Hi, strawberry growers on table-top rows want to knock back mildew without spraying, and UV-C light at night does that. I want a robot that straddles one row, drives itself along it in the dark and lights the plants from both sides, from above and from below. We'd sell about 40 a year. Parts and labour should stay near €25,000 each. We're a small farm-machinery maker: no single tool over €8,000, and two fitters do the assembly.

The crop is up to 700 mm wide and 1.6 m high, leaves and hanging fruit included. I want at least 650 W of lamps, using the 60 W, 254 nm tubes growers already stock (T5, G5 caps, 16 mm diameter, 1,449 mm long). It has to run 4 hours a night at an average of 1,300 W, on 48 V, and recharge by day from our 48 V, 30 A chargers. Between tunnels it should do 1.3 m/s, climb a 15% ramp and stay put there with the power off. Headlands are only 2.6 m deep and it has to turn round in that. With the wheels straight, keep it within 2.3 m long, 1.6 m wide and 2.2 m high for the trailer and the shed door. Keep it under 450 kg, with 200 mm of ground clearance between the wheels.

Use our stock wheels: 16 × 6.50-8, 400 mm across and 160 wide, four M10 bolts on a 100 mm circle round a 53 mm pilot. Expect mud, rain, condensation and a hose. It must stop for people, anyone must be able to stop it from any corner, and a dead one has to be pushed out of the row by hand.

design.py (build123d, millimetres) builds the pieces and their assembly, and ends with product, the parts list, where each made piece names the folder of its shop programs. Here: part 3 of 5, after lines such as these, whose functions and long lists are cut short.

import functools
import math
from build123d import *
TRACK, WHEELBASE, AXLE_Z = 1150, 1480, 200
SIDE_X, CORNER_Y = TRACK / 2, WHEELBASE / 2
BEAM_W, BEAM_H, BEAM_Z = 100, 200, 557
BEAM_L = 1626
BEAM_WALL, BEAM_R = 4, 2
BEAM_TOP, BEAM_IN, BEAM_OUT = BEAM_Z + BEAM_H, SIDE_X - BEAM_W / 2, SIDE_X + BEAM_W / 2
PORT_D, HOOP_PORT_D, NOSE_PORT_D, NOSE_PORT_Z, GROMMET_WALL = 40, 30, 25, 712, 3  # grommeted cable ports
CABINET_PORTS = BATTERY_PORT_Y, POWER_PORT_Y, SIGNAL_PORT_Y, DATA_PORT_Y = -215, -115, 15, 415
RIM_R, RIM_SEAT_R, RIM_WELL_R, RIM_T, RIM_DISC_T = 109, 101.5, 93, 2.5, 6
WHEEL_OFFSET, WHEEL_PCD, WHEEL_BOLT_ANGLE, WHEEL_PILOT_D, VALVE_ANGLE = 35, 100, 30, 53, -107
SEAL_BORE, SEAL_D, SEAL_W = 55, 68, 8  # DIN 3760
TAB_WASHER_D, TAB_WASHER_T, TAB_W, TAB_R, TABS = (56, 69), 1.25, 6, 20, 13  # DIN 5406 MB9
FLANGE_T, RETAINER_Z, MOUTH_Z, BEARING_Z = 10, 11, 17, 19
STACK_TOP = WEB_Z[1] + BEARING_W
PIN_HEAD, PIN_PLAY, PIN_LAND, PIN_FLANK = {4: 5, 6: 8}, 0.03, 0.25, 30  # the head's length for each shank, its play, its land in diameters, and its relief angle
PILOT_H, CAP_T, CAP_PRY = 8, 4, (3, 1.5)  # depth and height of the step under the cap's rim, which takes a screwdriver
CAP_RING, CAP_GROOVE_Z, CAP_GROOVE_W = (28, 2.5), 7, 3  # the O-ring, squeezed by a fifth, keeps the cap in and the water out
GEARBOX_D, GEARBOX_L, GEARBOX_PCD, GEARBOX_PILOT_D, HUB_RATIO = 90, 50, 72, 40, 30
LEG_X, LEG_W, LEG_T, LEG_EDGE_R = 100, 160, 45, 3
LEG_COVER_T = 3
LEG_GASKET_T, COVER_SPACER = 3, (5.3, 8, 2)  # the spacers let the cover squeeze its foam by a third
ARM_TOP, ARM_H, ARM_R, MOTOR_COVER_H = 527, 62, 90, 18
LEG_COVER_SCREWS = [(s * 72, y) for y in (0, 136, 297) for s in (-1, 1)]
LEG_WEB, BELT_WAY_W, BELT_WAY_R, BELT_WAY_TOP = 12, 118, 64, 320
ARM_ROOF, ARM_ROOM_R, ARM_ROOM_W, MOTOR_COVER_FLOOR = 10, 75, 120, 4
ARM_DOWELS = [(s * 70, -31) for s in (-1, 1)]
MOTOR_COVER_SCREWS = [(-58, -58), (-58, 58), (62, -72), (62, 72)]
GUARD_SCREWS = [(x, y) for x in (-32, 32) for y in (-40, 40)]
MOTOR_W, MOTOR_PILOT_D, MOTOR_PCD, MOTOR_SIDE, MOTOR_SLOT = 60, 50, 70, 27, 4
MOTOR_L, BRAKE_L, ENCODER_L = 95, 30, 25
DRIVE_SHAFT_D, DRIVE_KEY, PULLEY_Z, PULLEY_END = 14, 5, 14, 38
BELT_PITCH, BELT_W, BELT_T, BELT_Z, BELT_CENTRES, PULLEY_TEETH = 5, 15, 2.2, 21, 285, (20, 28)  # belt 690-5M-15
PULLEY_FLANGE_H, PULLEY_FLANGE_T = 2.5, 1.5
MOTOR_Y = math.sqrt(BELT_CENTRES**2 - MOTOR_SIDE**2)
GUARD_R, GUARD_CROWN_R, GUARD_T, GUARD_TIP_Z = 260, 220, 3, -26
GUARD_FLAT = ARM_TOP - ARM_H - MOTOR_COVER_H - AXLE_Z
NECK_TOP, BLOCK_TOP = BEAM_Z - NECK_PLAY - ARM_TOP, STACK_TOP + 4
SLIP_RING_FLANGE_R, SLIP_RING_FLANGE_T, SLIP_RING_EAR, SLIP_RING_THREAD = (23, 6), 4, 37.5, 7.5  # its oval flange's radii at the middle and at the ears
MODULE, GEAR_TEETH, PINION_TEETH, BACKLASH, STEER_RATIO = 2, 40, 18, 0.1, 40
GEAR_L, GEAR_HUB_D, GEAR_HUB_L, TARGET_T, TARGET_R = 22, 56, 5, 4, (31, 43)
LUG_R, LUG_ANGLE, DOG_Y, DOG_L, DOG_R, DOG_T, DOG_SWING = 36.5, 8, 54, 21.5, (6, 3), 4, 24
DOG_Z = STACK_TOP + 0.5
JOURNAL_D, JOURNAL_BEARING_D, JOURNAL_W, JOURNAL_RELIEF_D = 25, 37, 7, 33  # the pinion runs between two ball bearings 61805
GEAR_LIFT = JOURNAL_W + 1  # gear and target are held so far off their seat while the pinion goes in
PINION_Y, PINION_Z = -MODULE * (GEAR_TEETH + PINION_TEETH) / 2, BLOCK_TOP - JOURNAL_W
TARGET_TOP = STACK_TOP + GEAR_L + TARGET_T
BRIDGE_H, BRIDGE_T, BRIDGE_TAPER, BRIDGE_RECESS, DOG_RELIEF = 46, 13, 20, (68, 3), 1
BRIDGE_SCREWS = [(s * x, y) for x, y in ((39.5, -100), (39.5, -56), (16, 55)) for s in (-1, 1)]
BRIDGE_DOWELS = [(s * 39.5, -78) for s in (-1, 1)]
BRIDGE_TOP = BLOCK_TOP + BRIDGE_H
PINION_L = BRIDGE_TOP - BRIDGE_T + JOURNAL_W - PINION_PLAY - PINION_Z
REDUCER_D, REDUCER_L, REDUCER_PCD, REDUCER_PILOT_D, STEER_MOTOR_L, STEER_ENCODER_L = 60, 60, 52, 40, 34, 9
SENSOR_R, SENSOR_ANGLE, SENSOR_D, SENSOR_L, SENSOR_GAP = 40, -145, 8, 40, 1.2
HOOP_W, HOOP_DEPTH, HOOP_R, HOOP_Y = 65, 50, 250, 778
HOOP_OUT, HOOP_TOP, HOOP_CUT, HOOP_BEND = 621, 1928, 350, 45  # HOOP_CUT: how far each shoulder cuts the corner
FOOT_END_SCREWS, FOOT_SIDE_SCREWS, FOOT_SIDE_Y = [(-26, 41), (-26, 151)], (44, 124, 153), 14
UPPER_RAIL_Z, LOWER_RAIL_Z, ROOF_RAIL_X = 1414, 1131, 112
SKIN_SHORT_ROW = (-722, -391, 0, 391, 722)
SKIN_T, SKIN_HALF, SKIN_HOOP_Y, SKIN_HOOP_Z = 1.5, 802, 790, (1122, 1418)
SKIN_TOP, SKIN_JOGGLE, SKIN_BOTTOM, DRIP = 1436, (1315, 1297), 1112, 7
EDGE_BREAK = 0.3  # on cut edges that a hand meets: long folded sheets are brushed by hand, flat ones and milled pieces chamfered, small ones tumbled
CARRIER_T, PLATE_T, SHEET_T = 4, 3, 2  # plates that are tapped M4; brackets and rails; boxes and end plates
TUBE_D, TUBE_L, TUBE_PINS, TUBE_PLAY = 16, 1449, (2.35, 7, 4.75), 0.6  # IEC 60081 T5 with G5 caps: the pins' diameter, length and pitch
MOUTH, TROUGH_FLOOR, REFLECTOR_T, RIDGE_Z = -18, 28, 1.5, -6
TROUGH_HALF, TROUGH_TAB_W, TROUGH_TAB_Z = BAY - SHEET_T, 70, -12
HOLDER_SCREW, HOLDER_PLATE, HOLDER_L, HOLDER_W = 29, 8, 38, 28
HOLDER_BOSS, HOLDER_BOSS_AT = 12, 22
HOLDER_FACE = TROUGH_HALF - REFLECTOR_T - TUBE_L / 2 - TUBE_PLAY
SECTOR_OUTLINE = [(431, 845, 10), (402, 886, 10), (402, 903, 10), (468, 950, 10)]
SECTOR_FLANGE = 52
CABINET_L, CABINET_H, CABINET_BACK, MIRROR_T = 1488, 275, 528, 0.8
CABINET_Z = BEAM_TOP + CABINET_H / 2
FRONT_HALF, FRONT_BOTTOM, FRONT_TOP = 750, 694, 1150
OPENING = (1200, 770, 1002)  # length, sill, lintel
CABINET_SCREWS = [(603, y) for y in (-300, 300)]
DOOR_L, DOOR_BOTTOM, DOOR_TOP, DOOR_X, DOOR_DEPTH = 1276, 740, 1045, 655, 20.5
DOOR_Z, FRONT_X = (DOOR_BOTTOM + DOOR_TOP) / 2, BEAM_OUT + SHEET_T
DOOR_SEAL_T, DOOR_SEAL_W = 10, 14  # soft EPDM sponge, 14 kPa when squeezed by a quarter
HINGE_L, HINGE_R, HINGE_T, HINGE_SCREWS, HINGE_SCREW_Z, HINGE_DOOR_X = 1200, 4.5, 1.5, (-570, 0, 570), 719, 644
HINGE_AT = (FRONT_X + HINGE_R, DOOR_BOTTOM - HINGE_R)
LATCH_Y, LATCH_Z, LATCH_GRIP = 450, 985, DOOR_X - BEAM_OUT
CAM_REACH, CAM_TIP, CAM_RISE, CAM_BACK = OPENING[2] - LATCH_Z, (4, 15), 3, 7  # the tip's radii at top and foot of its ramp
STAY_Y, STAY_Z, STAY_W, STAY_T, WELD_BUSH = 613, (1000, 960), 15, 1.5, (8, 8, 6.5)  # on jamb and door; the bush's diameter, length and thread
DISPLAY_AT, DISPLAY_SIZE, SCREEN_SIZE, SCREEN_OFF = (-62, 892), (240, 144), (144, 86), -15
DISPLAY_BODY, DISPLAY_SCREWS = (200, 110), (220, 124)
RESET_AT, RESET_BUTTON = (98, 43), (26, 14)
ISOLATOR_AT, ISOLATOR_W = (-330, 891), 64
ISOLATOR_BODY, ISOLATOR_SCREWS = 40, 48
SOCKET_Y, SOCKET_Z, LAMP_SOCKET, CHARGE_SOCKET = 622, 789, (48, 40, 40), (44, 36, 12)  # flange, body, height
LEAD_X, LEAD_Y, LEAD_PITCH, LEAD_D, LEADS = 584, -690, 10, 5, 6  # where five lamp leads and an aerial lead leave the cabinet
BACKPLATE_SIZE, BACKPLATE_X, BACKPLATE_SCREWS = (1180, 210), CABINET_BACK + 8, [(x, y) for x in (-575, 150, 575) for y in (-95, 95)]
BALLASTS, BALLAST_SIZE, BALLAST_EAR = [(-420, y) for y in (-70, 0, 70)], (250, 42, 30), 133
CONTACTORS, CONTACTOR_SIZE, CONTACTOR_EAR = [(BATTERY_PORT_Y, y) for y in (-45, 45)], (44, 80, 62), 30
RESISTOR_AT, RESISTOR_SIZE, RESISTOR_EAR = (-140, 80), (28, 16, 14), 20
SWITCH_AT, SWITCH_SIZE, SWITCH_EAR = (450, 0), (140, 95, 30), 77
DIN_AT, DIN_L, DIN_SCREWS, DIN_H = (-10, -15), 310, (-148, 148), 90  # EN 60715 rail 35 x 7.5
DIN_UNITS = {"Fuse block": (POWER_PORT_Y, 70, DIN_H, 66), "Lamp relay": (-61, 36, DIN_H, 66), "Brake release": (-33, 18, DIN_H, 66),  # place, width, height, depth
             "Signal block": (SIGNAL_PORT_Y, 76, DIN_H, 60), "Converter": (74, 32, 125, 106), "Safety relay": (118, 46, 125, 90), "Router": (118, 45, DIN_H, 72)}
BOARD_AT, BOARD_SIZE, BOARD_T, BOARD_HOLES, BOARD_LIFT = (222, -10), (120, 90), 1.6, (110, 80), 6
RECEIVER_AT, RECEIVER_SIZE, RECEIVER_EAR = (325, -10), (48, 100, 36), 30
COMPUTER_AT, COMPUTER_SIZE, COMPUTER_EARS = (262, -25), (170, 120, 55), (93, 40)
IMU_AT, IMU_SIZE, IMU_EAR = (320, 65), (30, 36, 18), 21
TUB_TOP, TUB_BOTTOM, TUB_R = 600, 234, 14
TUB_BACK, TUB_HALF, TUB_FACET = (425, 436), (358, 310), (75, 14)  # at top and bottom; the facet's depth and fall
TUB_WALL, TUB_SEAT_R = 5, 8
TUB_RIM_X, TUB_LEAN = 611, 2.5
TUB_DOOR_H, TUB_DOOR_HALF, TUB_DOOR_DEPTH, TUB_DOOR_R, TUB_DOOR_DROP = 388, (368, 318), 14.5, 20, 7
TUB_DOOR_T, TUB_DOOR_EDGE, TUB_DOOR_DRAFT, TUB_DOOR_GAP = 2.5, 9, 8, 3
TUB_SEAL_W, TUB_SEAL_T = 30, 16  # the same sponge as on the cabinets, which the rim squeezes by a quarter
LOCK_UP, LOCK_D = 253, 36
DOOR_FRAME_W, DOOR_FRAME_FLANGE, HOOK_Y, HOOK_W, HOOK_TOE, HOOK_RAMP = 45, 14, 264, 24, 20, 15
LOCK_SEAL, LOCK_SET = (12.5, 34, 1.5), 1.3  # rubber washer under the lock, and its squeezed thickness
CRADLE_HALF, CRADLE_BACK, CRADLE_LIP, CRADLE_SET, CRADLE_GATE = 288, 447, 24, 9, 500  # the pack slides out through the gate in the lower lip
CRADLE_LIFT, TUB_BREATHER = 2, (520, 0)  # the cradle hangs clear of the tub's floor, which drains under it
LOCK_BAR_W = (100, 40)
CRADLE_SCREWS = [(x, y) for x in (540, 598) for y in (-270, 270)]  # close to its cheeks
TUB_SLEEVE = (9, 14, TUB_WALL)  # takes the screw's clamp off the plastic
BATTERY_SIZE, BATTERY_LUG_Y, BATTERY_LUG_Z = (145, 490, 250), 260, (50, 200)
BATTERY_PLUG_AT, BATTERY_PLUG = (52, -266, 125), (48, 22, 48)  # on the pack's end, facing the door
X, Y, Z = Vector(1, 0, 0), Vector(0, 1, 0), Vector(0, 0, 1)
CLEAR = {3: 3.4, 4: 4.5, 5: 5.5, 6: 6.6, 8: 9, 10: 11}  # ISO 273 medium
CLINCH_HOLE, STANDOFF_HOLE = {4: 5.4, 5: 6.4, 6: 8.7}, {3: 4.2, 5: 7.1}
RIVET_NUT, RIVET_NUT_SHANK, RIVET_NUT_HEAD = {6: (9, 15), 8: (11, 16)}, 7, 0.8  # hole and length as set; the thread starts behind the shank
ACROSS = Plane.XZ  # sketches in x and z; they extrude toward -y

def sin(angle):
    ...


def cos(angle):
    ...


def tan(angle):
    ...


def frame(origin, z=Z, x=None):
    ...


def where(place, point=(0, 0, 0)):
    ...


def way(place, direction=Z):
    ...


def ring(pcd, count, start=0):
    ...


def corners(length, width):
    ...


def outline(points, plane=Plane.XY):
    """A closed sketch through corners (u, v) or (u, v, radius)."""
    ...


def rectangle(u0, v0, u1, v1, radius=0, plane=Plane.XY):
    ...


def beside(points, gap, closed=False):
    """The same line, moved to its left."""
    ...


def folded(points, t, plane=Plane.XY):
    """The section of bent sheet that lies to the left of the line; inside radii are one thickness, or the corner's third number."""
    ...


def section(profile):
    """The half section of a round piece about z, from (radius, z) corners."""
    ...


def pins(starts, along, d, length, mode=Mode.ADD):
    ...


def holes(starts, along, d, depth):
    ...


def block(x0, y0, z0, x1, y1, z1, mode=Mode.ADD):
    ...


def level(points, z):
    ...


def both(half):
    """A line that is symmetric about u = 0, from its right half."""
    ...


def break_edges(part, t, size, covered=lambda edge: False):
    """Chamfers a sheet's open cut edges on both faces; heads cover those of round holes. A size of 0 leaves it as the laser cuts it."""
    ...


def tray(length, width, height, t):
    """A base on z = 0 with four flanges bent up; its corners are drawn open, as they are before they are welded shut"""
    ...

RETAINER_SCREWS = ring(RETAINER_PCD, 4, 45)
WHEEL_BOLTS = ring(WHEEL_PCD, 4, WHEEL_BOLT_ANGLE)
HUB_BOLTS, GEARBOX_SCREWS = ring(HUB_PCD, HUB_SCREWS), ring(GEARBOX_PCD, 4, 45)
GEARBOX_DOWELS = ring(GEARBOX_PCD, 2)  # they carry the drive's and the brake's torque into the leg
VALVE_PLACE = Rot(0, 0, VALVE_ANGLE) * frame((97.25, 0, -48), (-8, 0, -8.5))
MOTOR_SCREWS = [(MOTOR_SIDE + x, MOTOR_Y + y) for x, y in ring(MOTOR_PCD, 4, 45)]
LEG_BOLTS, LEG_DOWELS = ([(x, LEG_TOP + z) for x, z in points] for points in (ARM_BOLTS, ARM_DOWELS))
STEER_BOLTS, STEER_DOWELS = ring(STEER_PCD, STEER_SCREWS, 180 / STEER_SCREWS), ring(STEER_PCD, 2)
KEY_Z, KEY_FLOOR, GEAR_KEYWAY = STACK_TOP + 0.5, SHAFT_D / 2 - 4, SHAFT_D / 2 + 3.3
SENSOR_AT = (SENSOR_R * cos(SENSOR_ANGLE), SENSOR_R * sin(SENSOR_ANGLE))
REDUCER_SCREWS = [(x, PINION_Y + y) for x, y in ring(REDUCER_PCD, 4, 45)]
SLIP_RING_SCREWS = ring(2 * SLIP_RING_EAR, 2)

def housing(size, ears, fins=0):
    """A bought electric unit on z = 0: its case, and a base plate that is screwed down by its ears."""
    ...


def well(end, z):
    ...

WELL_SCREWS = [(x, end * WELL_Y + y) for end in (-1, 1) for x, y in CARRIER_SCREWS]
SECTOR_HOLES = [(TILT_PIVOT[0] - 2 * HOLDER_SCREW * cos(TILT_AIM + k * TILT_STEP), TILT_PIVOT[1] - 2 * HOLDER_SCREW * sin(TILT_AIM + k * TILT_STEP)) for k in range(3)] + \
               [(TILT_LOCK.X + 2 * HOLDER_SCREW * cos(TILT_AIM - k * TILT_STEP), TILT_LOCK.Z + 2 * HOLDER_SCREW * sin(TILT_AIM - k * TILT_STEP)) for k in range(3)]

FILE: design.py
def make_sector_bracket(hand):
    (_, low, _), (_, high, _), face = SECTOR_OUTLINE[0], SECTOR_OUTLINE[-1], hand * TROUGH_HALF
    with BuildPart() as bracket:
        line = [(SECTOR_OUTLINE[1][0] - 5, face), (BEAM_IN, face), (BEAM_IN, face + hand * SECTOR_FLANGE)]
        extrude(folded(line[::hand], PLATE_T, Plane.XY.offset(low)), high - low)
        extrude(outline([(BEAM_IN + 1, low), *SECTOR_OUTLINE, (BEAM_IN + 1, high)], ACROSS), BEAM_L, both=True, mode=Mode.INTERSECT)
        holes([(x, face, z) for x, z in SECTOR_HOLES], hand * Y, CLEAR[4], PLATE_T)
        holes([(BEAM_IN, hand * (HOOP_Y + FOOT_SIDE_Y), BEAM_TOP + z) for z in FOOT_SIDE_SCREWS[1:]], -X, CLEAR[5], PLATE_T)
    return bracket.part


def make_lamp_holder():
    """On the tube's axis at the reflector's tab; y points along the tube."""
    w, r = HOLDER_W / 2, TUBE_D / 2
    with BuildPart() as holder:
        extrude(rectangle(-TROUGH_TAB_W / 2, -7, TROUGH_TAB_W / 2, 12, 5, ACROSS), -HOLDER_PLATE)
        extrude(outline([(0, -13), (HOLDER_L, -13), (HOLDER_L, TROUGH_FLOOR), (2, TROUGH_FLOOR), (0, TROUGH_FLOOR - 2)], Plane.YZ), w, both=True)
        pins([(0, HOLDER_BOSS_AT, TROUGH_FLOOR)], Z, HOLDER_BOSS, 13)
        holes([(0, HOLDER_FACE, 0)], Y, TUBE_D, HOLDER_L)
        block(-1.4, HOLDER_FACE - TUBE_PINS[1] - 1, -13, 1.4, HOLDER_FACE, 4, Mode.SUBTRACT)  # the pins' way in, to its sprung contacts
        extrude(outline(both([(r - 0.4, 0), (r - 0.4, -7), (r + 2, -14)]), ACROSS.offset(-HOLDER_FACE)), -HOLDER_L, mode=Mode.SUBTRACT)
        holes([(x, 0, 0) for x in (-HOLDER_SCREW, HOLDER_SCREW)], Y, 4, HOLDER_PLATE)
    return holder.part


def make_uv_tube():
    d, length, pitch = TUBE_PINS
    with BuildPart() as tube:
        Cylinder(TUBE_D / 2, TUBE_L, rotation=(90, 0, 0))
        for end in (-1, 1):
            pins([(0, end * TUBE_L / 2, z) for z in (-pitch / 2, pitch / 2)], end * Y, d, length)
    return tube.part


# ---------------------------------------------------------------- cabinets; each is drawn with x along the beam, y up and z outboard
def facing(x, y=0, z=0):
    return frame((x, y, z), X, Y)

def from_height(points, z):
    return [(u, v - z) for u, v in points]


SOCKETS = [(y, SOCKET_Z) for y in (-SOCKET_Y, SOCKET_Y)]
LEADS_Y = [LEAD_Y + k * LEAD_PITCH for k in range(LEADS)]
LEADS_MID, LEADS_SLOT = sum(LEADS_Y) / LEADS, (LEAD_PITCH * LEADS + 8, 14)


def make_cabinet():
    floor = -CABINET_H / 2
    with BuildPart() as cabinet:
        tray(CABINET_L, CABINET_H, BEAM_OUT - CABINET_BACK, SHEET_T)
        holes(level(BACKPLATE_SCREWS, 0), Z, STANDOFF_HOLE[5], SHEET_T)
        holes(level(from_height(SOCKETS, CABINET_Z), 0), Z, 24.5, SHEET_T)
        holes([(y, floor, SIDE_X - CABINET_BACK) for y in CABINET_PORTS], Y, PORT_D, SHEET_T)
        holes([(y, floor, x - CABINET_BACK) for x, y in CABINET_SCREWS + WELL_SCREWS], Y, CLEAR[6], SHEET_T)
        for end in (-1, 1):
            extrude(facing(CABINET_BACK, 0, CABINET_Z).inverse() * well(end, BEAM_TOP), SHEET_T, dir=Y, mode=Mode.SUBTRACT)
        with BuildSketch(Plane((LEADS_MID, -floor, LEAD_X - CABINET_BACK), X, -Y)):
            SlotOverall(*LEADS_SLOT)
        extrude(amount=SHEET_T, mode=Mode.SUBTRACT)
    return cabinet.part


def make_cabinet_front(edge_break=EDGE_BREAK):
    length, sill, lintel = OPENING
    with BuildPart() as front:
        extrude(folded([(FRONT_BOTTOM - DRIP - 1, DRIP + 1), (FRONT_BOTTOM, 0), (FRONT_TOP, 0)], SHEET_T, Plane.YZ), FRONT_HALF, both=True)
        extrude(rectangle(-length / 2, sill, length / 2, lintel, 8), SHEET_T, mode=Mode.SUBTRACT)
        holes([(y, LOWER_RAIL_Z, 0) for y in SKIN_SHORT_ROW], Z, CLEAR[5], SHEET_T)
        holes([(y, HINGE_SCREW_Z, 0) for y in HINGE_SCREWS], Z, CLEAR[4], SHEET_T)
        break_edges(front.part, SHEET_T, edge_break)
    return front.part


def make_mirror():
    with BuildPart() as mirror_sheet:
        extrude(rectangle(-CABINET_L / 2, 2 - CABINET_H / 2, CABINET_L / 2, CABINET_H / 2 - 2, 3), -MIRROR_T)
        holes(level(from_height(SOCKETS, CABINET_Z), 0), -Z, 24.5, MIRROR_T)
    return mirror_sheet.part


def make_lead_grommet():
    with BuildPart() as grommet:
        with BuildSketch():
            SlotOverall(LEADS_SLOT[0] + 6, LEADS_SLOT[1] + 6)
        extrude(amount=3)
        with BuildSketch():
            SlotOverall(*LEADS_SLOT)
        extrude(amount=-6)
        holes([(y - LEADS_MID, 0, -6) for y in LEADS_Y], Z, LEAD_D, 9)
    return grommet.part


def make_door_seal():
    half = DOOR_L / 2 + 2
    with BuildPart() as seal:
        extrude(rectangle(-half, DOOR_BOTTOM, half, DOOR_TOP + 2, 3), DOOR_SEAL_T)
        extrude(rectangle(DOOR_SEAL_W - half, DOOR_BOTTOM + DOOR_SEAL_W, half - DOOR_SEAL_W, DOOR_TOP + 2 - DOOR_SEAL_W, 3), DOOR_SEAL_T, mode=Mode.SUBTRACT)
    return seal.part


DOOR_HINGE_SCREWS = (-520, -180, 180, 520)
DISPLAY_HOLES = [(DISPLAY_AT[0] + u, DISPLAY_AT[1] + v) for u, v in corners(*DISPLAY_SCREWS)]
ISOLATOR_HOLES = [(ISOLATOR_AT[0] + u, ISOLATOR_AT[1] + v) for u, v in corners(ISOLATOR_SCREWS, ISOLATOR_SCREWS)]
DOOR_PLACE = frame((DOOR_X, 0, DOOR_Z), -X, -Y)


def make_door(controls):
    """Seen from inside: z = 0 is its outer face, and z points inboard."""
    inside = lambda points: [(-y, z - DOOR_Z, 0) for y, z in points]
    height = DOOR_TOP - DOOR_BOTTOM
    with BuildPart() as door:
        tray(DOOR_L, height, DOOR_DEPTH, SKIN_T)
        holes(inside([(-LATCH_Y, LATCH_Z), (LATCH_Y, LATCH_Z)]), Z, 22.5, SKIN_T)
        holes([(y, -height / 2, DOOR_X - HINGE_DOOR_X) for y in DOOR_HINGE_SCREWS], Y, CLINCH_HOLE[5], SKIN_T)
        if controls:
            (x, y, _), (w, h) = inside([DISPLAY_AT])[0], (size / 2 + 0.5 for size in DISPLAY_BODY)
            extrude(rectangle(x - w, y - h, x + w, y + h, 2), SKIN_T, mode=Mode.SUBTRACT)
            holes(inside([ISOLATOR_AT]), Z, ISOLATOR_BODY + 1, SKIN_T)
            holes(inside(DISPLAY_HOLES + ISOLATOR_HOLES), Z, CLEAR[4], SKIN_T)
    return door.part


def knuckles(first, play):
    """Every other fifteenth of the hinge's length: where each starts."""
    step = HINGE_L / 15
    return [(0, k * step - HINGE_L / 2 + play, 0) for k in range(first, 15, 2)], step - 2 * play


def make_hinge_leaf():
    """About the pin, x outboard."""
    with BuildPart() as leaf:
        block(-HINGE_R, -HINGE_L / 2, -24, HINGE_T - HINGE_R, HINGE_L / 2, 0)
        starts, length = knuckles(1, 0)
        holes(starts, Y, 2 * HINGE_R + 2, length)
        starts, length = knuckles(0, 0)
        pins(starts, Y, 2 * HINGE_R, length)
        pins([(0, -HINGE_L / 2, 0)], Y, 4, HINGE_L)
        holes([(-HINGE_R, y, HINGE_SCREW_Z - HINGE_AT[1]) for y in HINGE_SCREWS], X, CLEAR[4], HINGE_T)
    return leaf.part


def make_hinge_flap():
    with BuildPart() as flap:
        block(0, -HINGE_L / 2, HINGE_R - HINGE_T, 21, HINGE_L / 2, HINGE_R)
        starts, length = knuckles(0, -0.1)
        holes(starts, Y, 2 * HINGE_R + 2, length)
        starts, length = knuckles(1, 0.1)
        pins(starts, Y, 2 * HINGE_R, length)
        holes([(0, -HINGE_L / 2, 0)], Y, 4.1, HINGE_L)
        holes([(HINGE_DOOR_X - HINGE_AT[0], y, HINGE_R) for y in DOOR_HINGE_SCREWS], -Z, CLEAR[5], HINGE_T)
    return flap.part


STAY_X = (FRONT_X + WELD_BUSH[1], DOOR_X - SKIN_T - WELD_BUSH[1])
STAY_L = math.dist((STAY_X[0], STAY_Z[0]), (HINGE_AT[0] + STAY_Z[1] - HINGE_AT[1], HINGE_AT[1] + HINGE_AT[0] - STAY_X[1]))  # taut when the door is level


def make_door_stay():
    """Webbing, which hangs in a loop while the door is shut."""
    (jamb, door), (high, low), r = STAY_X, STAY_Z, (STAY_X[1] - STAY_X[0]) / 2
    bottom = (high + low + math.pi * (r - STAY_T / 2) - STAY_L) / 2 - r
    with BuildPart() as stay:
        extrude(folded([(jamb, high + 10), (jamb, bottom, r - STAY_T), (door, bottom, r - STAY_T), (door, low + 10)], STAY_T, ACROSS), STAY_W / 2, both=True)
        holes([(jamb, 0, high), (door - STAY_T, 0, low)], X, CLEAR[5], STAY_T)
    return stay.part


def make_weld_bush():
    d, length, thread = WELD_BUSH
    with BuildPart() as bush:
        pins([(0, 0, 0)], Z, d, length)
        pins([(0, 0, 0)], Z, d + 2, 1)
        holes([(0, 0, length)], -Z, 5, thread)
    return bush.part


def make_latch_housing():
    with BuildPart() as latch:
        revolve(section([(6, 0.1 - LATCH_GRIP), (9, 0.1 - LATCH_GRIP), (9, -14), (11, -14), (11, 0), (17, 0), (15, 7), (6, 7)]), Axis.Z)
    return latch.part


def make_latch_knob():
    end = 0.2 - LATCH_GRIP - CAM_BACK
    with BuildPart() as knob:
        revolve(section([(0, -LATCH_GRIP), (5.95, -LATCH_GRIP), (5.95, 7.1), (12, 7.1), (12, 30, 4), (0, 30)]), Axis.Z)
        holes(level(ring(27, 8), 10), Z, 5, 20)  # flutes for the fingers
        block(-4, -4, end, 4, 4, -LATCH_GRIP)
        holes([(0, 0, end)], Z, 5, 12)
    return knob.part


def make_latch_cam():
    """Its short, flat ramp draws the door onto its seal."""
    flat, foot = CAM_TIP
    with BuildPart() as cam:
        pins([(0, 0, 0)], -Z, 16, CAM_BACK)
        revolve(Pos(0, CAM_REACH, 0) * section([(0, 0), (flat, 0), (foot, -CAM_RISE), (foot, -CAM_BACK), (0, -CAM_BACK)]), Axis((0, CAM_REACH, 0), Z))
        block(-4.02, -4.02, -CAM_BACK, 4.02, 4.02, 0, Mode.SUBTRACT)
    return cam.part


def make_display():
    r, top = RESET_BUTTON[0] / 2, RESET_BUTTON[1]
    (w, h), (u, v), (a, b) = ((size / 2 for size in pair) for pair in (DISPLAY_SIZE, SCREEN_SIZE, DISPLAY_BODY))
    with BuildPart() as display:
        extrude(rectangle(-w, -h, w, h, 3), 6)
        extrude(rectangle(-a, -b, a, b, 3), -28)
        block(SCREEN_OFF - u, -v, 4, SCREEN_OFF + u, v, 6, Mode.SUBTRACT)
        holes(level(corners(*DISPLAY_SCREWS), 0), Z, 4, 5.2)
        revolve(Pos(*RESET_AT, 6) * section([(0, 0), (r, 0), (r, top - 2, 1), (r - 3, top - 2), (r - 3, top, 1), (0, top)]), Axis((*RESET_AT, 0), Z))
    return display.part


def make_screen():
    with BuildPart() as screen:
        Box(*SCREEN_SIZE, 1.5, align=(Align.CENTER, Align.CENTER, Align.MIN))
    return screen.part


def make_isolator():
    w = ISOLATOR_W / 2
    with BuildPart() as isolator:
        extrude(rectangle(-w, -w, w, w, 4), 10)
        revolve(section([(0, -48), (ISOLATOR_BODY / 2, -48), (ISOLATOR_BODY / 2, 0), (27, 0), (27, 12), (11, 26, 6), (6, 28, 3), (6, 56, 3), (0, 56)]), Axis.Z)
        holes(level(corners(ISOLATOR_SCREWS, ISOLATOR_SCREWS), 0), Z, 4, 7)
    return isolator.part


def ears(at, x, y=0):
    return [(at[0] + u, at[1] + v) for u, v in sorted(set(corners(2 * x, 2 * y)))]


# The flat units on the backplates: name, place and screw holes
FLAT_UNITS = {"both": [*[("Ballast", at, ears(at, BALLAST_EAR)) for at in BALLASTS], *[("Contactor", at, ears(at, CONTACTOR_EAR)) for at in CONTACTORS],
                       ("Precharge resistor", RESISTOR_AT, ears(RESISTOR_AT, RESISTOR_EAR)), ("Network switch", SWITCH_AT, ears(SWITCH_AT, SWITCH_EAR))],
              "left": [("Stop receiver", RECEIVER_AT, ears(RECEIVER_AT, RECEIVER_EAR))],
              "right": [("Computer", COMPUTER_AT, ears(COMPUTER_AT, *COMPUTER_EARS)), ("Inertial unit", IMU_AT, ears(IMU_AT, IMU_EAR))]}
UNIT_SCREWS = [screw for units in FLAT_UNITS.values() for _, _, screws in units for screw in screws]
DIN_RAIL_SCREWS = [(DIN_AT[0] + x, DIN_AT[1]) for x in DIN_SCREWS]
BOARD_SCREWS = [(BOARD_AT[0] + u, BOARD_AT[1] + v) for u, v in corners(*BOARD_HOLES)]


def make_backplate():
    w, h = (size / 2 for size in BACKPLATE_SIZE)
    with BuildPart() as plate:
        extrude(rectangle(-w, -h, w, h, 5), CARRIER_T)
        holes(level(BACKPLATE_SCREWS, 0), Z, CLEAR[5], CARRIER_T)
        holes(level(UNIT_SCREWS + DIN_RAIL_SCREWS, 0), Z, 4, CARRIER_T)
        holes(level(BOARD_SCREWS, 0), Z, STANDOFF_HOLE[3], CARRIER_T)
    return plate.part


def make_unit(size, ear_x, ear_y=0, fins=0):
    with BuildPart() as unit:
        housing(size, ears((0, 0), ear_x, ear_y), fins)
    return unit.part


def make_din_rail():
    with BuildPart() as rail:
        extrude(outline([*both([(13.5, 0), (13.5, 6.5), (17.5, 6.5), (17.5, 7.5), (12.5, 7.5), (12.5, 1)])], Plane.YZ), DIN_L / 2, both=True)
        holes([(x, 0, 0) for x in DIN_SCREWS], Z, CLEAR[4], 1)
    return rail.part


def make_din_unit(name):
    """z = 0 is the backplate's face; its foot clips over the rail."""
    _, width, height, depth = DIN_UNITS[name]
    side = both([(17.5, 7.5), (17.5, 6.5), (17, 6.5), (17.6, 4), (height / 2, 4), (height / 2, depth - 12), (22, depth - 12), (22, depth)])
    with BuildPart() as unit:
        extrude(outline(side, Plane.YZ), width / 2, both=True)
        ways = int(width // 11)
        holes([((k + 0.5) * width / ways - width / 2, y, depth - 12) for k in range(ways) for y in (11 - height / 2, height / 2 - 11)], -Z, 6, 3)
    return unit.part


def make_power_board():
    w, h = (size / 2 for size in BOARD_SIZE)
    with BuildPart() as board:
        extrude(rectangle(-w, -h, w, h), BOARD_T)
        holes(level(corners(*BOARD_HOLES), 0), Z, 3.2, BOARD_T)
    return board.part


# ---------------------------------------------------------------- battery tubs
TUB_RIM = frame((TUB_RIM_X, 0, TUB_BOTTOM), (cos(TUB_LEAN), 0, -sin(TUB_LEAN)), Y)  # x along the beam, y up the rim
TUB_BACK_LEAN = math.degrees(math.atan2(TUB_BACK[1] - TUB_BACK[0], TUB_TOP - TUB_BOTTOM))
TUB_SQUARE = Rot(0, TUB_BACK_LEAN, 0)  # squares the tub on its back, the face it is trimmed from
TUB_RIM_H = (BEAM_Z - TUB_BOTTOM) / cos(TUB_LEAN)
CRADLE_FLOOR, CRADLE_TOP = TUB_BOTTOM + TUB_WALL + CRADLE_LIFT, BEAM_Z - TUB_WALL
LOCK_BAR_Y = TUB_RIM_H - TUB_WALL - CRADLE_LIP + 8
LOCK_BAR_SCREWS = [(x, LOCK_BAR_Y) for x in (15 - LOCK_BAR_W[0] / 2, LOCK_BAR_W[0] / 2 - 15)]
LOCK_GRIP = LOCK_SET + TUB_DOOR_DEPTH + CRADLE_SET - PLATE_T
BATTERY_PLACE = Pos(CRADLE_BACK + PLATE_T, 0, CRADLE_FLOOR + PLATE_T)
BATTERY_LUGS = [(y, z) for y in (-BATTERY_LUG_Y, BATTERY_LUG_Y) for z in BATTERY_LUG_Z]


def between(pair, z):
    """A size of the tub at that height, from its sizes at the top and the bottom."""
    return pair[1] + (pair[0] - pair[1]) * (z - TUB_BOTTOM) / (TUB_TOP - TUB_BOTTOM)


def tub_body(inset, reach):
    """The tub's solid, inset under its outside and running outboard to x = reach."""
    plans = []
    for z in (TUB_BOTTOM + inset, TUB_TOP - inset):
        back, half = between(TUB_BACK, z), between(TUB_HALF, z)
        line = [(reach, half), (back + TUB_FACET[0], half), (back, half - TUB_FACET[1]), (back, TUB_FACET[1] - half), (back + TUB_FACET[0], -half), (reach, -half)]
        plans.append(outline(beside(line, inset), Plane.XY.offset(z)))
    with BuildPart() as body:
        loft(plans, ruled=True)
        fillet(body.edges().filter_by(lambda edge: edge.center().X < reach - 1), TUB_R - inset)
        x, z = BEAM_IN - inset, BEAM_Z - inset
        extrude(outline([(x, z, BEAM_R + inset), (reach + 1, z), (reach + 1, TUB_TOP + 1), (x, TUB_TOP + 1)], ACROSS), BEAM_L, both=True, mode=Mode.SUBTRACT)
        seat = body.faces().filter_by(lambda face: abs(face.center().X - x) < 1e-4)[0]
        fillet(seat.edges().sort_by(Axis.Z)[-1], TUB_SEAT_R - inset)
    return body.part


def make_battery_tub():
    with BuildPart() as tub:
        add(TUB_SQUARE * tub_body(0, DOOR_X))
        add(TUB_SQUARE * tub_body(TUB_WALL, DOOR_X + 1), mode=Mode.SUBTRACT)
        split(bisect_by=Plane(TUB_SQUARE * TUB_RIM), keep=Keep.BOTTOM)
        with Locations(TUB_SQUARE):
            holes(level(CRADLE_SCREWS, BEAM_Z), -Z, TUB_SLEEVE[1] + 0.5, TUB_WALL + 1)
            holes([(SIDE_X, BATTERY_PORT_Y, BEAM_Z)], -Z, PORT_D, TUB_WALL + 1)
            holes([(*TUB_BREATHER, TUB_BOTTOM)], Z, 12, TUB_WALL + 1)  # M12 x 1.5
    return tub.part


def cradle_lip(z):
    return TUB_RIM_X + (z - TUB_BOTTOM) * tan(TUB_LEAN) - CRADLE_SET / cos(TUB_LEAN), z


CRADLE_CORNERS = [cradle_lip(CRADLE_TOP), (CRADLE_BACK, CRADLE_TOP), (CRADLE_BACK, CRADLE_FLOOR), cradle_lip(CRADLE_FLOOR)]


def make_cradle():
    line = [cradle_lip(CRADLE_TOP - CRADLE_LIP), *CRADLE_CORNERS, cradle_lip(CRADLE_FLOOR + CRADLE_LIP)]
    with BuildPart() as cradle:
        extrude(folded(line, PLATE_T, ACROSS), CRADLE_HALF, both=True)
        block(cradle_lip(CRADLE_FLOOR)[0] - 3 * PLATE_T, -CRADLE_GATE / 2, CRADLE_FLOOR, DOOR_X, CRADLE_GATE / 2, CRADLE_FLOOR + 2 * CRADLE_LIP, Mode.SUBTRACT)
        holes(level(CRADLE_SCREWS, CRADLE_TOP), -Z, CLEAR[8], PLATE_T)
        holes([(SIDE_X, BATTERY_PORT_Y, CRADLE_TOP)], -Z, PORT_D, PLATE_T)
        holes([(CRADLE_BACK, y, CRADLE_FLOOR + PLATE_T + z) for y, z in BATTERY_LUGS], X, CLINCH_HOLE[6], PLATE_T)
        holes([where(TUB_RIM, at) for at in level(LOCK_BAR_SCREWS, -CRADLE_SET)], -way(TUB_RIM), CLINCH_HOLE[5], PLATE_T)
    return cradle.part


def make_cradle_cheek():
    """Welded into each end of the cradle, it hangs the floor from the top flange; x and y lie as the cradle's x and z"""
    with BuildPart() as cheek:
        extrude(outline([(*corner, 2 * PLATE_T) for corner in beside(CRADLE_CORNERS, PLATE_T, closed=True)]), PLATE_T, dir=Z)
    return cheek.part


def make_lock_bar():
    """Hangs from the cradle's upper lip."""
    top, bottom = (width / 2 for width in LOCK_BAR_W)
    with BuildPart() as bar:
        extrude(outline(both([(top, LOCK_BAR_Y + 8, 4), (top, LOCK_BAR_Y - 12, 4), (bottom, LOCK_UP - 14, 8)])), PLATE_T, dir=Z)
        holes(level(LOCK_BAR_SCREWS, 0), Z, CLEAR[5], PLATE_T)
        holes([(0, LOCK_UP, 0)], Z, CLINCH_HOLE[6], PLATE_T)
    return bar.part


def make_battery():
    """From the middle of its lower inboard edge."""
    (depth, length, height), (x, y, z), (_, t, w) = BATTERY_SIZE, BATTERY_PLUG_AT, BATTERY_PLUG
    with BuildPart() as battery:
        extrude(outline([(0, 0, 4), (depth, 0, 4), (depth, height, 4), (0, height, 4)], ACROSS), length / 2, both=True)
        block(x - 32, y - t / 2 - 4, z - w / 2 - 4, x + 18, -length / 2, z + w / 2 + 4)
        block(x, y - t / 2, z - w / 2, x + 18, y + t / 2, z + w / 2, Mode.SUBTRACT)
        for z in BATTERY_LUG_Z:
            block(0, -BATTERY_LUG_Y - 10, z - 15, 3, BATTERY_LUG_Y + 10, z + 15)
        holes([(0, y, z) for y, z in BATTERY_LUGS], X, CLEAR[6], 3)
        for y in (-130, 130):  # folded handles
            with BuildSketch(Plane.YZ.offset(depth)):
                with Locations((y, height / 2)):
                    RectangleRounded(110, 60, 16)
                    RectangleRounded(94, 44, 8, mode=Mode.SUBTRACT)
            extrude(amount=8)
    return battery.part


def make_battery_plug():
    length, t, w = BATTERY_PLUG
    with BuildPart() as plug:
        block(0, -t / 2, -w / 2, length, t / 2, w / 2)
    return plug.part


def tub_door_body(inset, below):
    """The door's solid, inset under its outside and running on below its rim."""
    (top, bottom), low = TUB_DOOR_HALF, -TUB_DOOR_DROP
    rim = [(bottom, low), (top, low + TUB_DOOR_H), (-top, low + TUB_DOOR_H), (-bottom, low)]
    plans = []
    for z in (-below, TUB_DOOR_DEPTH - inset):
        gap = inset / cos(TUB_DOOR_DRAFT) + z * tan(TUB_DOOR_DRAFT)
        plans.append(outline([(*p, TUB_DOOR_R - gap) for p in beside(rim, gap, closed=True)], Plane.XY.offset(z)))
    with BuildPart() as body:
        loft(plans, ruled=True)
        fillet(body.faces().sort_by(Axis.Z)[-1].edges(), TUB_DOOR_EDGE - inset)
    return body.part


def make_tub_door():
    with BuildPart() as door:
        add(tub_door_body(0, -TUB_DOOR_GAP))
        add(tub_door_body(TUB_DOOR_T, 1), mode=Mode.SUBTRACT)
        holes([(0, LOCK_UP, 0)], Z, 12.5, TUB_DOOR_DEPTH)
    return door.part


TUB_MOUTH = [(TUB_HALF[1], 0), *both([(between(TUB_HALF, BEAM_Z), TUB_RIM_H)])[::-1], (-TUB_HALF[1], 0)]
DOOR_FRAME_Z = TUB_DOOR_DEPTH - TUB_DOOR_T - SHEET_T


def make_tub_seal():
    with BuildPart() as seal:
        extrude(outline([(*p, r) for p, r in zip(TUB_MOUTH, (TUB_R, TUB_SEAT_R, TUB_SEAT_R, TUB_R))]), -TUB_SEAL_T)
        extrude(outline([(*p, 3) for p in beside(TUB_MOUTH, TUB_SEAL_W, closed=True)]), -TUB_SEAL_T, mode=Mode.SUBTRACT)
    return seal.part


def make_tub_door_frame():
    """Keeps the door flat against its seal; its two hooks drop behind the cradle's lower lip, and their slanted toes draw the door in."""
    lip, top = (CRADLE_FLOOR + CRADLE_LIP - TUB_BOTTOM) / cos(TUB_LEAN) + CRADLE_SET * tan(TUB_LEAN), TUB_RIM_H - TUB_SEAL_W - 2 * SHEET_T
    step, toe = lip + 2 * SHEET_T, lambda y: (y, (y - lip) * tan(HOOK_RAMP) - CRADLE_SET - PLATE_T - SHEET_T / cos(HOOK_RAMP))
    low, high, half = step + 1.5 * SHEET_T, top - 1.5 * SHEET_T, lambda y: between(TUB_HALF, TUB_BOTTOM + y) - TUB_SEAL_W - 3
    with BuildPart() as sheet:
        extrude(outline(both([(half(high), high), (half(low), low, 4)])[::-1], Plane.XY.offset(DOOR_FRAME_Z)), SHEET_T)
        extrude(folded([(high - 1, DOOR_FRAME_Z), (top, DOOR_FRAME_Z), (top, DOOR_FRAME_Z + SHEET_T - DOOR_FRAME_FLANGE)], SHEET_T, Plane.YZ), half(high) - 1, both=True)
        for side in (-1, 1):
            extrude(folded([toe(step - HOOK_TOE), toe(step), (step, DOOR_FRAME_Z), (low + 1, DOOR_FRAME_Z)], SHEET_T, Plane.YZ.offset(side * HOOK_Y)), HOOK_W / 2, both=True)
            y0, y1 = low + DOOR_FRAME_W, high - DOOR_FRAME_W
            window = [(DOOR_FRAME_W, y0), (half(y0) - DOOR_FRAME_W, y0), (half(y1) - DOOR_FRAME_W, y1), (DOOR_FRAME_W, y1)]
            extrude(outline([(side * x, y, 15) for x, y in window[::side]], Plane.XY.offset(DOOR_FRAME_Z)), SHEET_T, both=True, mode=Mode.SUBTRACT)
        holes([(0, LOCK_UP, DOOR_FRAME_Z)], Z, 14, SHEET_T)
    return sheet.part


def make_tub_lock():
    grip = LOCK_GRIP
    with BuildPart() as lock:
        revolve(section([(0, -grip - 9), (3, -grip - 9), (3, -grip), (6, -grip), (6, 0), (LOCK_D / 2, 0), (LOCK_D / 2 - 1, 3), (0, 3)]), Axis.Z)
        with BuildSketch(Plane.XY.offset(3)):
            RegularPolygon(4, 3)
        extrude(amount=-6, mode=Mode.SUBTRACT)
    return lock.part


# ---------------------------------------------------------------- standard parts
def hex_socket(top, across, depth):
    with BuildSketch(Plane.XY.offset(top)) as sketch:
        RegularPolygon(across / 2, 6, major_radius=False)
    extrude(sketch.sketch, -depth, mode=Mode.SUBTRACT)


@functools.cache
def make_standard(name):
    """A standard part, by its name."""
    kind, size = name.split()
    d, length = (*map(float, size.lstrip("M").split("x")), 0)[:2]
    shank = [(0, -length), (d / 2 - 0.4, -length), (d / 2, 0.4 - length)]
    with BuildPart() as part:
        if kind == "ISO4762":
            head, key = {3: (5.5, 2.5), 4: (7, 3), 5: (8.5, 4), 6: (10, 5), 8: (13, 6), 10: (16, 8)}[d]
            revolve(section([*shank, (d / 2, 0), (head / 2, 0), (head / 2, 0.9 * d), (head / 2 - 0.1 * d, d), (0, d)]), Axis.Z)
            hex_socket(d, key, 0.55 * d)
        elif kind == "ISO7380":
            head, key = {4: (7.6, 2.5), 5: (9.5, 3), 6: (10.5, 4), 8: (14, 5)}[d]
            revolve(section([*shank, (d / 2, 0), (head / 2, 0), (head / 2, 0.08 * d), (0.4 * head, 0.36 * d), (0.25 * head, 0.55 * d), (0, 0.55 * d)]), Axis.Z)
            hex_socket(0.55 * d, key, 0.33 * d)
        elif kind == "ISO10642":
            revolve(section([*shank, (d / 2, -0.62 * d), (1.12 * d, 0), (0, 0)]), Axis.Z)
            hex_socket(0, {5: 3, 8: 5}[d], 0.44 * d)
        elif kind == "ISO4017":
            revolve(section([*shank, (d / 2, 0), (0, 0)]), Axis.Z)
            with BuildSketch():
                RegularPolygon(0.8 * d, 6, major_radius=False)
            extrude(amount=0.64 * d)
        elif kind == "ISO4035":
            with BuildSketch():
                RegularPolygon({8: 13}[d] / 2, 6, major_radius=False)
                Circle(d / 2, mode=Mode.SUBTRACT)
            extrude(amount=d / 2)
        elif kind == "ISO7089":
            add(make_washer(*{6: (6.4, 12, 1.6), 8: (8.4, 16, 1.6)}[d]))
        elif kind == "TAPPING":
            revolve(section([(0, -length), (d / 2, 0.8 * d - length), (d / 2, 0), (2.75, 0), (2.75, 1.4), (1.8, 2.4), (0, 2.4)]), Axis.Z)
        elif kind == "ISO2338":
            revolve(section([(0, 0), (0.4 * d, 0), (d / 2, 0.1 * d), (d / 2, length - 0.1 * d), (0.4 * d, length), (0, length)]), Axis.Z)
        elif kind == "CLINCH":
            body, high = {4: (7.9, 2), 5: (8.7, 2), 6: (11, 4)}[d]
            revolve(section([(d / 2, -0.9), (CLINCH_HOLE[d] / 2, -0.9), (CLINCH_HOLE[d] / 2, 0), (body / 2, 0), (body / 2, high), (d / 2, high)]), Axis.Z)
        elif kind == "ORING":
            Torus((d + length) / 2, length / 2)
        elif kind == "STANDOFF":
            revolve(section([(d / 2, 0), (STANDOFF_HOLE[d] / 2, 0), (STANDOFF_HOLE[d] / 2, length), (d / 2, length)]), Axis.Z)
    return part.part


def make_diamond_pin(d, length):
    """Its round shank stands on z = 0; the head is relieved along x, and bears on y."""
    r, head, shank, land, lead = d / 2, (d - PIN_PLAY) / 2, length - PIN_HEAD[d], PIN_LAND * d, d / 10
    waist = land / 2 + math.sqrt(head**2 - land**2 / 4) * tan(PIN_FLANK)
    tip = waist / tan(PIN_FLANK)
    with BuildPart() as pin:
        revolve(section([(0, shank), (head, shank), (head, length - lead), (head - lead, length), (0, length)]), Axis.Z)
        extrude(outline([(waist, 0), (0, tip), (-waist, 0), (0, -tip)]), length, mode=Mode.INTERSECT)
        revolve(section([(0, 0), (r - lead, 0), (r, lead), (r, shank), (0, shank)]), Axis.Z)
    return pin.part


def make_rivet_nut(m):
    """As set: its small head lies flush at z = 0, and its shank is folded into a bulge behind the beam's wall."""
    r, length = RIVET_NUT[m][0] / 2, RIVET_NUT[m][1]
    bulge = [(r, -BEAM_WALL), (r + 1.5, -BEAM_WALL), (r + 1.5, -BEAM_WALL - 2), (r, -BEAM_WALL - 2)]
    with BuildPart() as nut:
        revolve(section([(r - 1, 0), (r + RIVET_NUT_HEAD, 0), (r, -RIVET_NUT_HEAD), *bulge, (r, -length), (m / 2, -length), (m / 2, -RIVET_NUT_SHANK), (r - 1, -RIVET_NUT_SHANK)]), Axis.Z)
    return nut.part


def make_bearing_ring(bore, d):
    with BuildPart() as race:
        revolve(section([(bore / 2, 0), (d / 2, 0), (d / 2, JOURNAL_W), (bore / 2, JOURNAL_W)]), Axis.Z)
    return race.part


def make_washer(bore, d, t):
    with BuildPart() as washer:
        revolve(section([(bore / 2, 0), (d / 2, 0), (d / 2, t), (bore / 2, t)]), Axis.Z)
    return washer.part


# ---------------------------------------------------------------- how it goes together
# The joints that carry a wheel are clamped on bare metal: their faces and the seats of their screws' heads are masked from the powder coat.
# Screws that meet only metal take liquid thread locker. Machine screws that pass through plastic have a nylon patch instead, and the cameras' tapping screws go in dry: locker cracks ASA.
# The faces between hub, leg, arm and motor cover, and those of the reducer bridge and the slip ring, take liquid gasket; the seams of noses, steering slots,
# feet, tubs, cabinets and skins, and the skins' screws, take a bead of sealant. None of these is drawn or listed as a join
PLACES, BODIES, JOINS, ORDER, JOINTS, SLINGS, COUPLES, FOLLOWERS, DRIVES, WHEELS = {}, {"frame": []}, [], [], [], [], [], [], [], []
STANDARD = {"ISO4762": "Cap screw", "ISO7380": "Button screw", "ISO10642": "Countersunk screw", "ISO4017": "Wheel bolt", "TAPPING": "Tapping screw",
            "ISO2338": "Dowel", "ISO7089": "Washer", "ISO4035": "Thin nut", "CLINCH": "Clinch nut", "STANDOFF": "Standoff", "ORING": "O-ring"}
BOUGHT_STANDARD = {}
END_WASHER, GUARD_WASHER, SKIN_SPACER = (5.3, 15, 1.2), (4.3, 12, 1), (5.3, 10, FRONT_X - HOOP_OUT)


def numbers(vector):
    return [round(v, 4) for v in vector]


def standard(code):
    kind, size = code.split()
    BOUGHT_STANDARD[f"{STANDARD[kind]} {size}"] = {"bought": code, **({"finish": "black rubber", "material": "rubber NBR"} if kind == "ORING" else {"finish": "stainless steel"})}
    return f"{STANDARD[kind]} {size}"


class Group:
    """Pieces that are built up together; each call places copies and notes their step of the order."""

    def __init__(self, name, body="frame"):
        self.name, self.body, self.steps = name, body, []

    def place(self, name, at, body=None):
        PLACES.setdefault(name, []).append(at)
        BODIES.setdefault(body or self.body, []).append(f"{name}-{len(PLACES[name])}")
        return f"{name}-{len(PLACES[name])}"

    def step(self, copies, direction, travel, then=()):
        """The way is told from their place outward; then lists further moves."""
        moves = {"path": [numbers(move) for move in (Vector(direction) * travel, *then)]} if then else {"from": numbers(direction), "travel": travel}
        self.steps.append({"put": copies, **moves} if self.steps else {"put": copies})

    def put(self, name, at, direction=Z, travel=60, body=None, join=None):
        """One copy, which comes from that direction of its own."""
        copy = self.place(name, at, body)
        self.step([copy], way(at, direction), travel)
        if join:
            JOINS.append([copy, *join])
        return copy

    def lay(self, name, at, how):
        """A band or ring that bends into its place."""
        self.steps.append({"put": [copy := self.place(name, at)], "in_place": how})
        return copy

    def unit(self, parts, direction, travel=60):
        """The parts (name, place, body) of one bought unit."""
        copies = [self.place(*part) for part in parts]
        self.step(copies, way(parts[0][1], direction), travel)
        return copies

    def several(self, name, places, travel, body=None, join=None, direction=Z, singly=False, then=()):
        """Copies that come from the same side go in together, unless room is tight."""
        ways = {}
        for k, at in enumerate(places):
            ways.setdefault((tuple(numbers(way(at, direction))), k * singly), []).append(self.place(name, at, body))
        for (direction, _), copies in ways.items():
            self.step(copies, direction, travel, then)
            JOINS.extend([copy, *join] for copy in copies if join)
        return sum(ways.values(), [])

    def screws(self, code, places, body=None, washer=None, travel=0, singly=False, then=()):
        """Screws whose heads bear at those places, or on washers (name, thickness) that lie there."""
        if washer:
            self.several(washer[0], places, travel or 10, body, singly=singly)
            places = [at * Pos(0, 0, washer[1]) for at in places]
        return self.several(standard(code), places, travel or float(code.split("x")[-1]) + 2, body, singly=singly, then=then)

    def clinch(self, m, sheet, places):
        """Self-clinching nuts, pressed into that sheet."""
        self.several(standard(f"CLINCH M{m}"), places, 10, join=(sheet, "press"))

    def take(self, group, direction, travel=60, then=(), **more):
        ORDER.append({"group": group.name, "steps": group.steps})
        self.step([f"@{group.name}"], direction, travel, then)
        self.steps[-1].update(more)


def spots(at, points, direction=Z, x=None):
    return [at * frame(point, direction, x) for point in points]


def hinge(name, on, at, axis, **more):
    JOINTS.append({"name": name, "type": "hinge", "on": on, "moves": name, "at": numbers(at), "axis": numbers(axis), **more})

def fit_cartridge(group, at, housing_copy, shaft_name, turning, flange_pins=()):
    """Two greased tapered roller bearings, back to back on the housing's shoulder behind a sealed retainer, and the shaft through them."""
    def bearing(place):
        cup, cone = group.unit([("Bearing cup", place), ("Bearing cone", place, turning)], -Z, 80)
        JOINS.append([cup, housing_copy, "press"])
        return cone

    cone = bearing(at * Pos(0, 0, BEARING_Z))
    retainer = group.put("Bearing retainer", at, -Z, 30)
    group.screws("ISO10642 M5x16", spots(at, level(RETAINER_SCREWS, RETAINER_Z), -Z))
    group.put("Shaft seal", at * Pos(0, 0, BEARING_Z - SEAL_W - 0.5), -Z, 30, join=(retainer, "press"))
    if flange_pins:  # they are pressed in first, while the flange's back can lie on an anvil
        pinned = Group(f"{group.name} shaft", turning)
        shaft = pinned.put(shaft_name, at)
        pinned.several("Diamond pin 6x16", flange_pins, 20, join=(shaft, "press"))
        group.take(pinned, way(at, -Z), 130)
    else:
        shaft = group.put(shaft_name, at, -Z, 130, turning)
    JOINS.append([shaft, cone, "press"])
    bearing(at * frame((0, 0, STACK_TOP), -Z))
    return shaft


def fit_locknut(group, at, turning):
    """It is turned until the bearings have no end play left, and locked there by a tab of its washer."""
    group.put("Tab washer", at, travel=80, body=turning)
    group.put("Locknut", at * Pos(0, 0, TAB_WASHER_T), travel=80, body=turning)


def fit_journal(group, at, pinion_copy, turning, direction):
    outer, inner = group.unit([("Pinion bearing outer", at), ("Pinion bearing inner", at, turning)], direction, 30)
    JOINS.append([inner, pinion_copy, "press"])
    return outer


def build_steering(name, wheel_at, corner_at):
    leg, pinion, motor, dog = f"{name} steering", f"{name} pinion", f"{name} steering motor", f"{name} stop dog"
    unit, at = Group(f"{name} corner"), corner_at * Pos(0, 0, ARM_TOP)
    housing_copy = unit.put("Steering housing", at)
    shaft = fit_cartridge(unit, at, housing_copy, "Steering shaft", leg, spots(at, level(STEER_DOWELS, 16 - PIN_HEAD[6]), -Z, X))
    dog_at, pinion_at = at * Pos(0, DOG_Y, DOG_Z), at * Pos(0, PINION_Y, PINION_Z)
    unit.put(standard("ISO2338 6x16"), dog_at * Pos(0, 0, -12), travel=20, join=(housing_copy, "press"))
    dog_copy = unit.put("Stop dog", dog_at, body=dog)
    unit.put("Gear key", at * Pos(KEY_FLOOR, 0, KEY_Z), body=leg)
    gear = unit.put("Steering gear", at * Pos(0, 0, STACK_TOP), body=leg)
    target = unit.put("Homing target", at * Pos(0, 0, STACK_TOP + GEAR_L), body=leg)
    # Both bearings are pressed onto the pinion first. Neither passes the gear's teeth, so it comes into mesh from the side, and sinks into its seat with gear and target.
    sleeve = Group(pinion)
    small = sleeve.put("Steering pinion", pinion_at, body=pinion)
    fit_journal(sleeve, pinion_at, small, pinion, -Z)
    upper = fit_journal(sleeve, pinion_at * Pos(0, 0, PINION_L - JOURNAL_W), small, pinion, Z)
    unit.take(sleeve, Z, GEAR_LIFT - 0.5, then=[way(at, -Y) * 80], aside={copy: [0, 0, GEAR_LIFT] for copy in (gear, target)})
    fit_locknut(unit, at * Pos(0, 0, TARGET_TOP), leg)
    for pin, place in zip((standard("ISO2338 4x12"), "Diamond pin 4x12"), spots(at, level(BRIDGE_DOWELS, BLOCK_TOP - 7), Z, X)):
        unit.put(pin, place, travel=15, join=(housing_copy, "press"))

    drive, reducer_at = Group(f"{name} steering drive"), at * Pos(0, PINION_Y, BRIDGE_TOP)
    motor_at = reducer_at * Pos(0, 0, REDUCER_L)
    drive.put("Reducer bridge", at * Pos(0, 0, BLOCK_TOP), join=(upper, "press"))
    _, carrier, stator, rotor, _ = drive.unit([("Steering gearbox case", reducer_at), ("Steering gearbox carrier", reducer_at, pinion), ("Steering stator", motor_at),
                                               ("Steering rotor", motor_at, motor), ("Steering encoder", motor_at * Pos(0, 0, STEER_MOTOR_L))], Z)
    drive.screws("ISO4762 M5x20", spots(at, level(REDUCER_SCREWS, BRIDGE_TOP - BRIDGE_T), -Z))
    drive.put("Homing sensor", at * Pos(*SENSOR_AT, TARGET_TOP + SENSOR_GAP))
    drive.put(standard("ISO4035 M8x1"), at * Pos(*SENSOR_AT, BRIDGE_TOP), travel=30)
    unit.take(drive, Z)
    unit.screws("ISO4762 M5x55", spots(at, level(BRIDGE_SCREWS, BRIDGE_TOP)))
    # The rotor's tails go down the shaft first, plugs ahead and one after the other; its pin is turned to the notch, which shows through the bridge.
    ring_at = at * Pos(0, 0, BRIDGE_TOP)
    unit.unit([("Slip ring case", ring_at), ("Slip ring rotor", ring_at, leg)], Z)
    unit.screws("ISO7380 M4x10", spots(ring_at, level(SLIP_RING_SCREWS, SLIP_RING_FLANGE_T)))
    unit.put("Cable grip", wheel_at * Pos(0, 0, ARM_TOP), -Z, 30, leg, join=(shaft, "press"))

    hinge(leg, "frame", at.position, Z, range=[-180, 180])
    hinge(pinion, "frame", pinion_at.position, Z)
    hinge(motor, "frame", motor_at.position, Z)
    hinge(dog, "frame", dog_at.position, Z, range=[-DOG_SWING, DOG_SWING])
    FOLLOWERS.append({"joint": dog, "between": [dog_copy, gear], "pushed": True})
    COUPLES.append({"follows": pinion, "drive": leg, "ratio": -GEAR_TEETH / PINION_TEETH, "between": [small, gear]})
    COUPLES.append({"follows": motor, "drive": pinion, "ratio": STEER_RATIO, "between": [rotor, carrier], "unit": True})
    DRIVES.append({"joint": leg, "by": [stator, rotor], "rated": 35, "peak": 117, "speed": 120})
    return unit, housing_copy


def build_corner(name, wheel_at, corner_at):
    """A steering unit with its arm, leg, drive and wheel."""
    leg, wheel, sun_body, motor = f"{name} steering", f"{name} wheel", f"{name} gearbox input", f"{name} drive motor"
    (unit, housing_copy), top = build_steering(name, wheel_at, corner_at), wheel_at * Pos(0, 0, ARM_TOP)
    unit.body = leg
    arm = unit.put("Arm", top, -Z)
    unit.screws("ISO10642 M8x20", spots(top, level(STEER_BOLTS, -ARM_ROOF), -Z))
    for pin, place in zip((standard("ISO2338 6x20"), "Diamond pin 6x20"), spots(top, [(LEG_X - 12, y, z) for y, z in ARM_DOWELS], X, Y)):
        unit.put(pin, place, travel=20, join=(arm, "press"))

    hub, hub_at = Group(f"{name} hub", leg), wheel_at * frame((-WHEEL_OFFSET, 0, AXLE_Z), X, Y)
    spindle = fit_cartridge(hub, hub_at, hub.put("Hub housing", hub_at), "Wheel spindle", wheel)
    fit_locknut(hub, hub_at * Pos(0, 0, STACK_TOP), wheel)

    drive, at = Group(f"{name} leg", leg), wheel_at * frame((LEG_X, 0, AXLE_Z), X, Y)
    motor_at = at * Pos(MOTOR_SIDE, MOTOR_Y, 0)
    plate = drive.put("Leg", at)
    drive.several("Diamond pin 6x20", spots(at, level(GEARBOX_DOWELS, LEG_WEB), -Z, X), 20, join=(plate, "press"))
    _, carrier, sun = drive.unit([("Hub gearbox case", at), ("Hub gearbox carrier", at, wheel), ("Hub gearbox sun", at, sun_body)], -Z)
    drive.screws("ISO4762 M6x20", spots(at, level(GEARBOX_SCREWS, LEG_WEB)))
    drive.take(hub, way(at, -Z), 110)
    drive.screws("ISO4762 M8x30", spots(at, level(HUB_BOLTS, LEG_WEB)))
    stator, rotor, _, _ = drive.unit([("Drive stator", motor_at), ("Drive rotor", motor_at, motor), ("Drive brake", motor_at * Pos(0, 0, -MOTOR_L)),
                                      ("Drive encoder", motor_at * Pos(0, 0, -MOTOR_L - BRAKE_L))], -Z)
    drive.screws("ISO4762 M5x20", spots(at, level(MOTOR_SCREWS, LEG_WEB)))
    pulleys = [drive.put("Motor pulley", motor_at, body=motor), drive.put("Gearbox pulley", at, body=sun_body)]
    drive.screws("ISO4762 M5x12", [motor_at * Pos(0, 0, PULLEY_END)], motor, ("End washer", END_WASHER[2]))
    belt = drive.lay("Belt", at * frame((0, 0, BELT_Z), Z, (MOTOR_SIDE, MOTOR_Y, 0)), "wound")  # looped over the motor's pulley, it slides onto the other from its open side
    drive.screws("ISO4762 M5x12", [at * Pos(0, 0, PULLEY_END)], sun_body, ("Pulley flange", PULLEY_FLANGE_T))

    unit.take(drive, way(wheel_at, X), 260)
    unit.screws("ISO4762 M8x55", spots(at, level(LEG_BOLTS, LEG_T - 9)))
    unit.put("Leg gasket", at * Pos(0, 0, LEG_T))
    unit.several("Cover spacer", spots(at, level(LEG_COVER_SCREWS, LEG_T)), 10)
    unit.put("Leg cover", at * Pos(0, 0, LEG_T + COVER_SPACER[2]))
    unit.screws("ISO7380 M5x16", spots(at, level(LEG_COVER_SCREWS, LEG_T + COVER_SPACER[2] + LEG_COVER_T)))
    cover_at = wheel_at * Pos(0, 0, AXLE_Z + GUARD_FLAT)
    unit.put("Motor cover", cover_at, -X, 220)
    unit.screws("ISO4762 M5x20", spots(cover_at, level(MOTOR_COVER_SCREWS, 8), -Z), travel=40, singly=True)
    unit.put("Wheel guard", wheel_at * Pos(0, 0, AXLE_Z), -X, 260)
    unit.screws("ISO7380 M4x8", spots(cover_at, level(GUARD_SCREWS, 0.2 - GUARD_T), -Z), washer=("Guard washer", GUARD_WASHER[2]), travel=80, singly=True)
    rim_at = hub_at * Pos(0, 0, WHEEL_OFFSET)
    _, tyre, _ = unit.unit([("Rim", rim_at, wheel), ("Tyre", rim_at, wheel), ("Valve", rim_at * VALVE_PLACE, wheel)], -Z, 220)
    unit.screws("ISO4017 M10x16", spots(hub_at, level(WHEEL_BOLTS, -RIM_DISC_T), -Z), wheel)
    cap, cap_at = Group(f"{name} cap", wheel), hub_at * Pos(0, 0, -PILOT_H)
    cap.put("Hub cap", cap_at)
    JOINS.append([cap.lay(standard("ORING {}x{}".format(*CAP_RING)), cap_at * Pos(0, 0, CAP_GROOVE_Z + CAP_GROOVE_W / 2), "opened"), spindle, "press"])
    unit.take(cap, way(cap_at, -Z))

    hinge(wheel, leg, rim_at.position, X)
    hinge(sun_body, leg, at.position, X)
    hinge(motor, leg, motor_at.position, X)
    COUPLES.append({"follows": sun_body, "drive": wheel, "ratio": HUB_RATIO, "between": [sun, carrier], "unit": True})
    COUPLES.append({"follows": motor, "drive": sun_body, "between": pulleys, "belt": belt})
    DRIVES.append({"joint": wheel, "by": [stator, rotor], "rated": 60, "peak": 180, "speed": 428, "brake": True})
    WHEELS.append([wheel, tyre])
    return unit, housing_copy
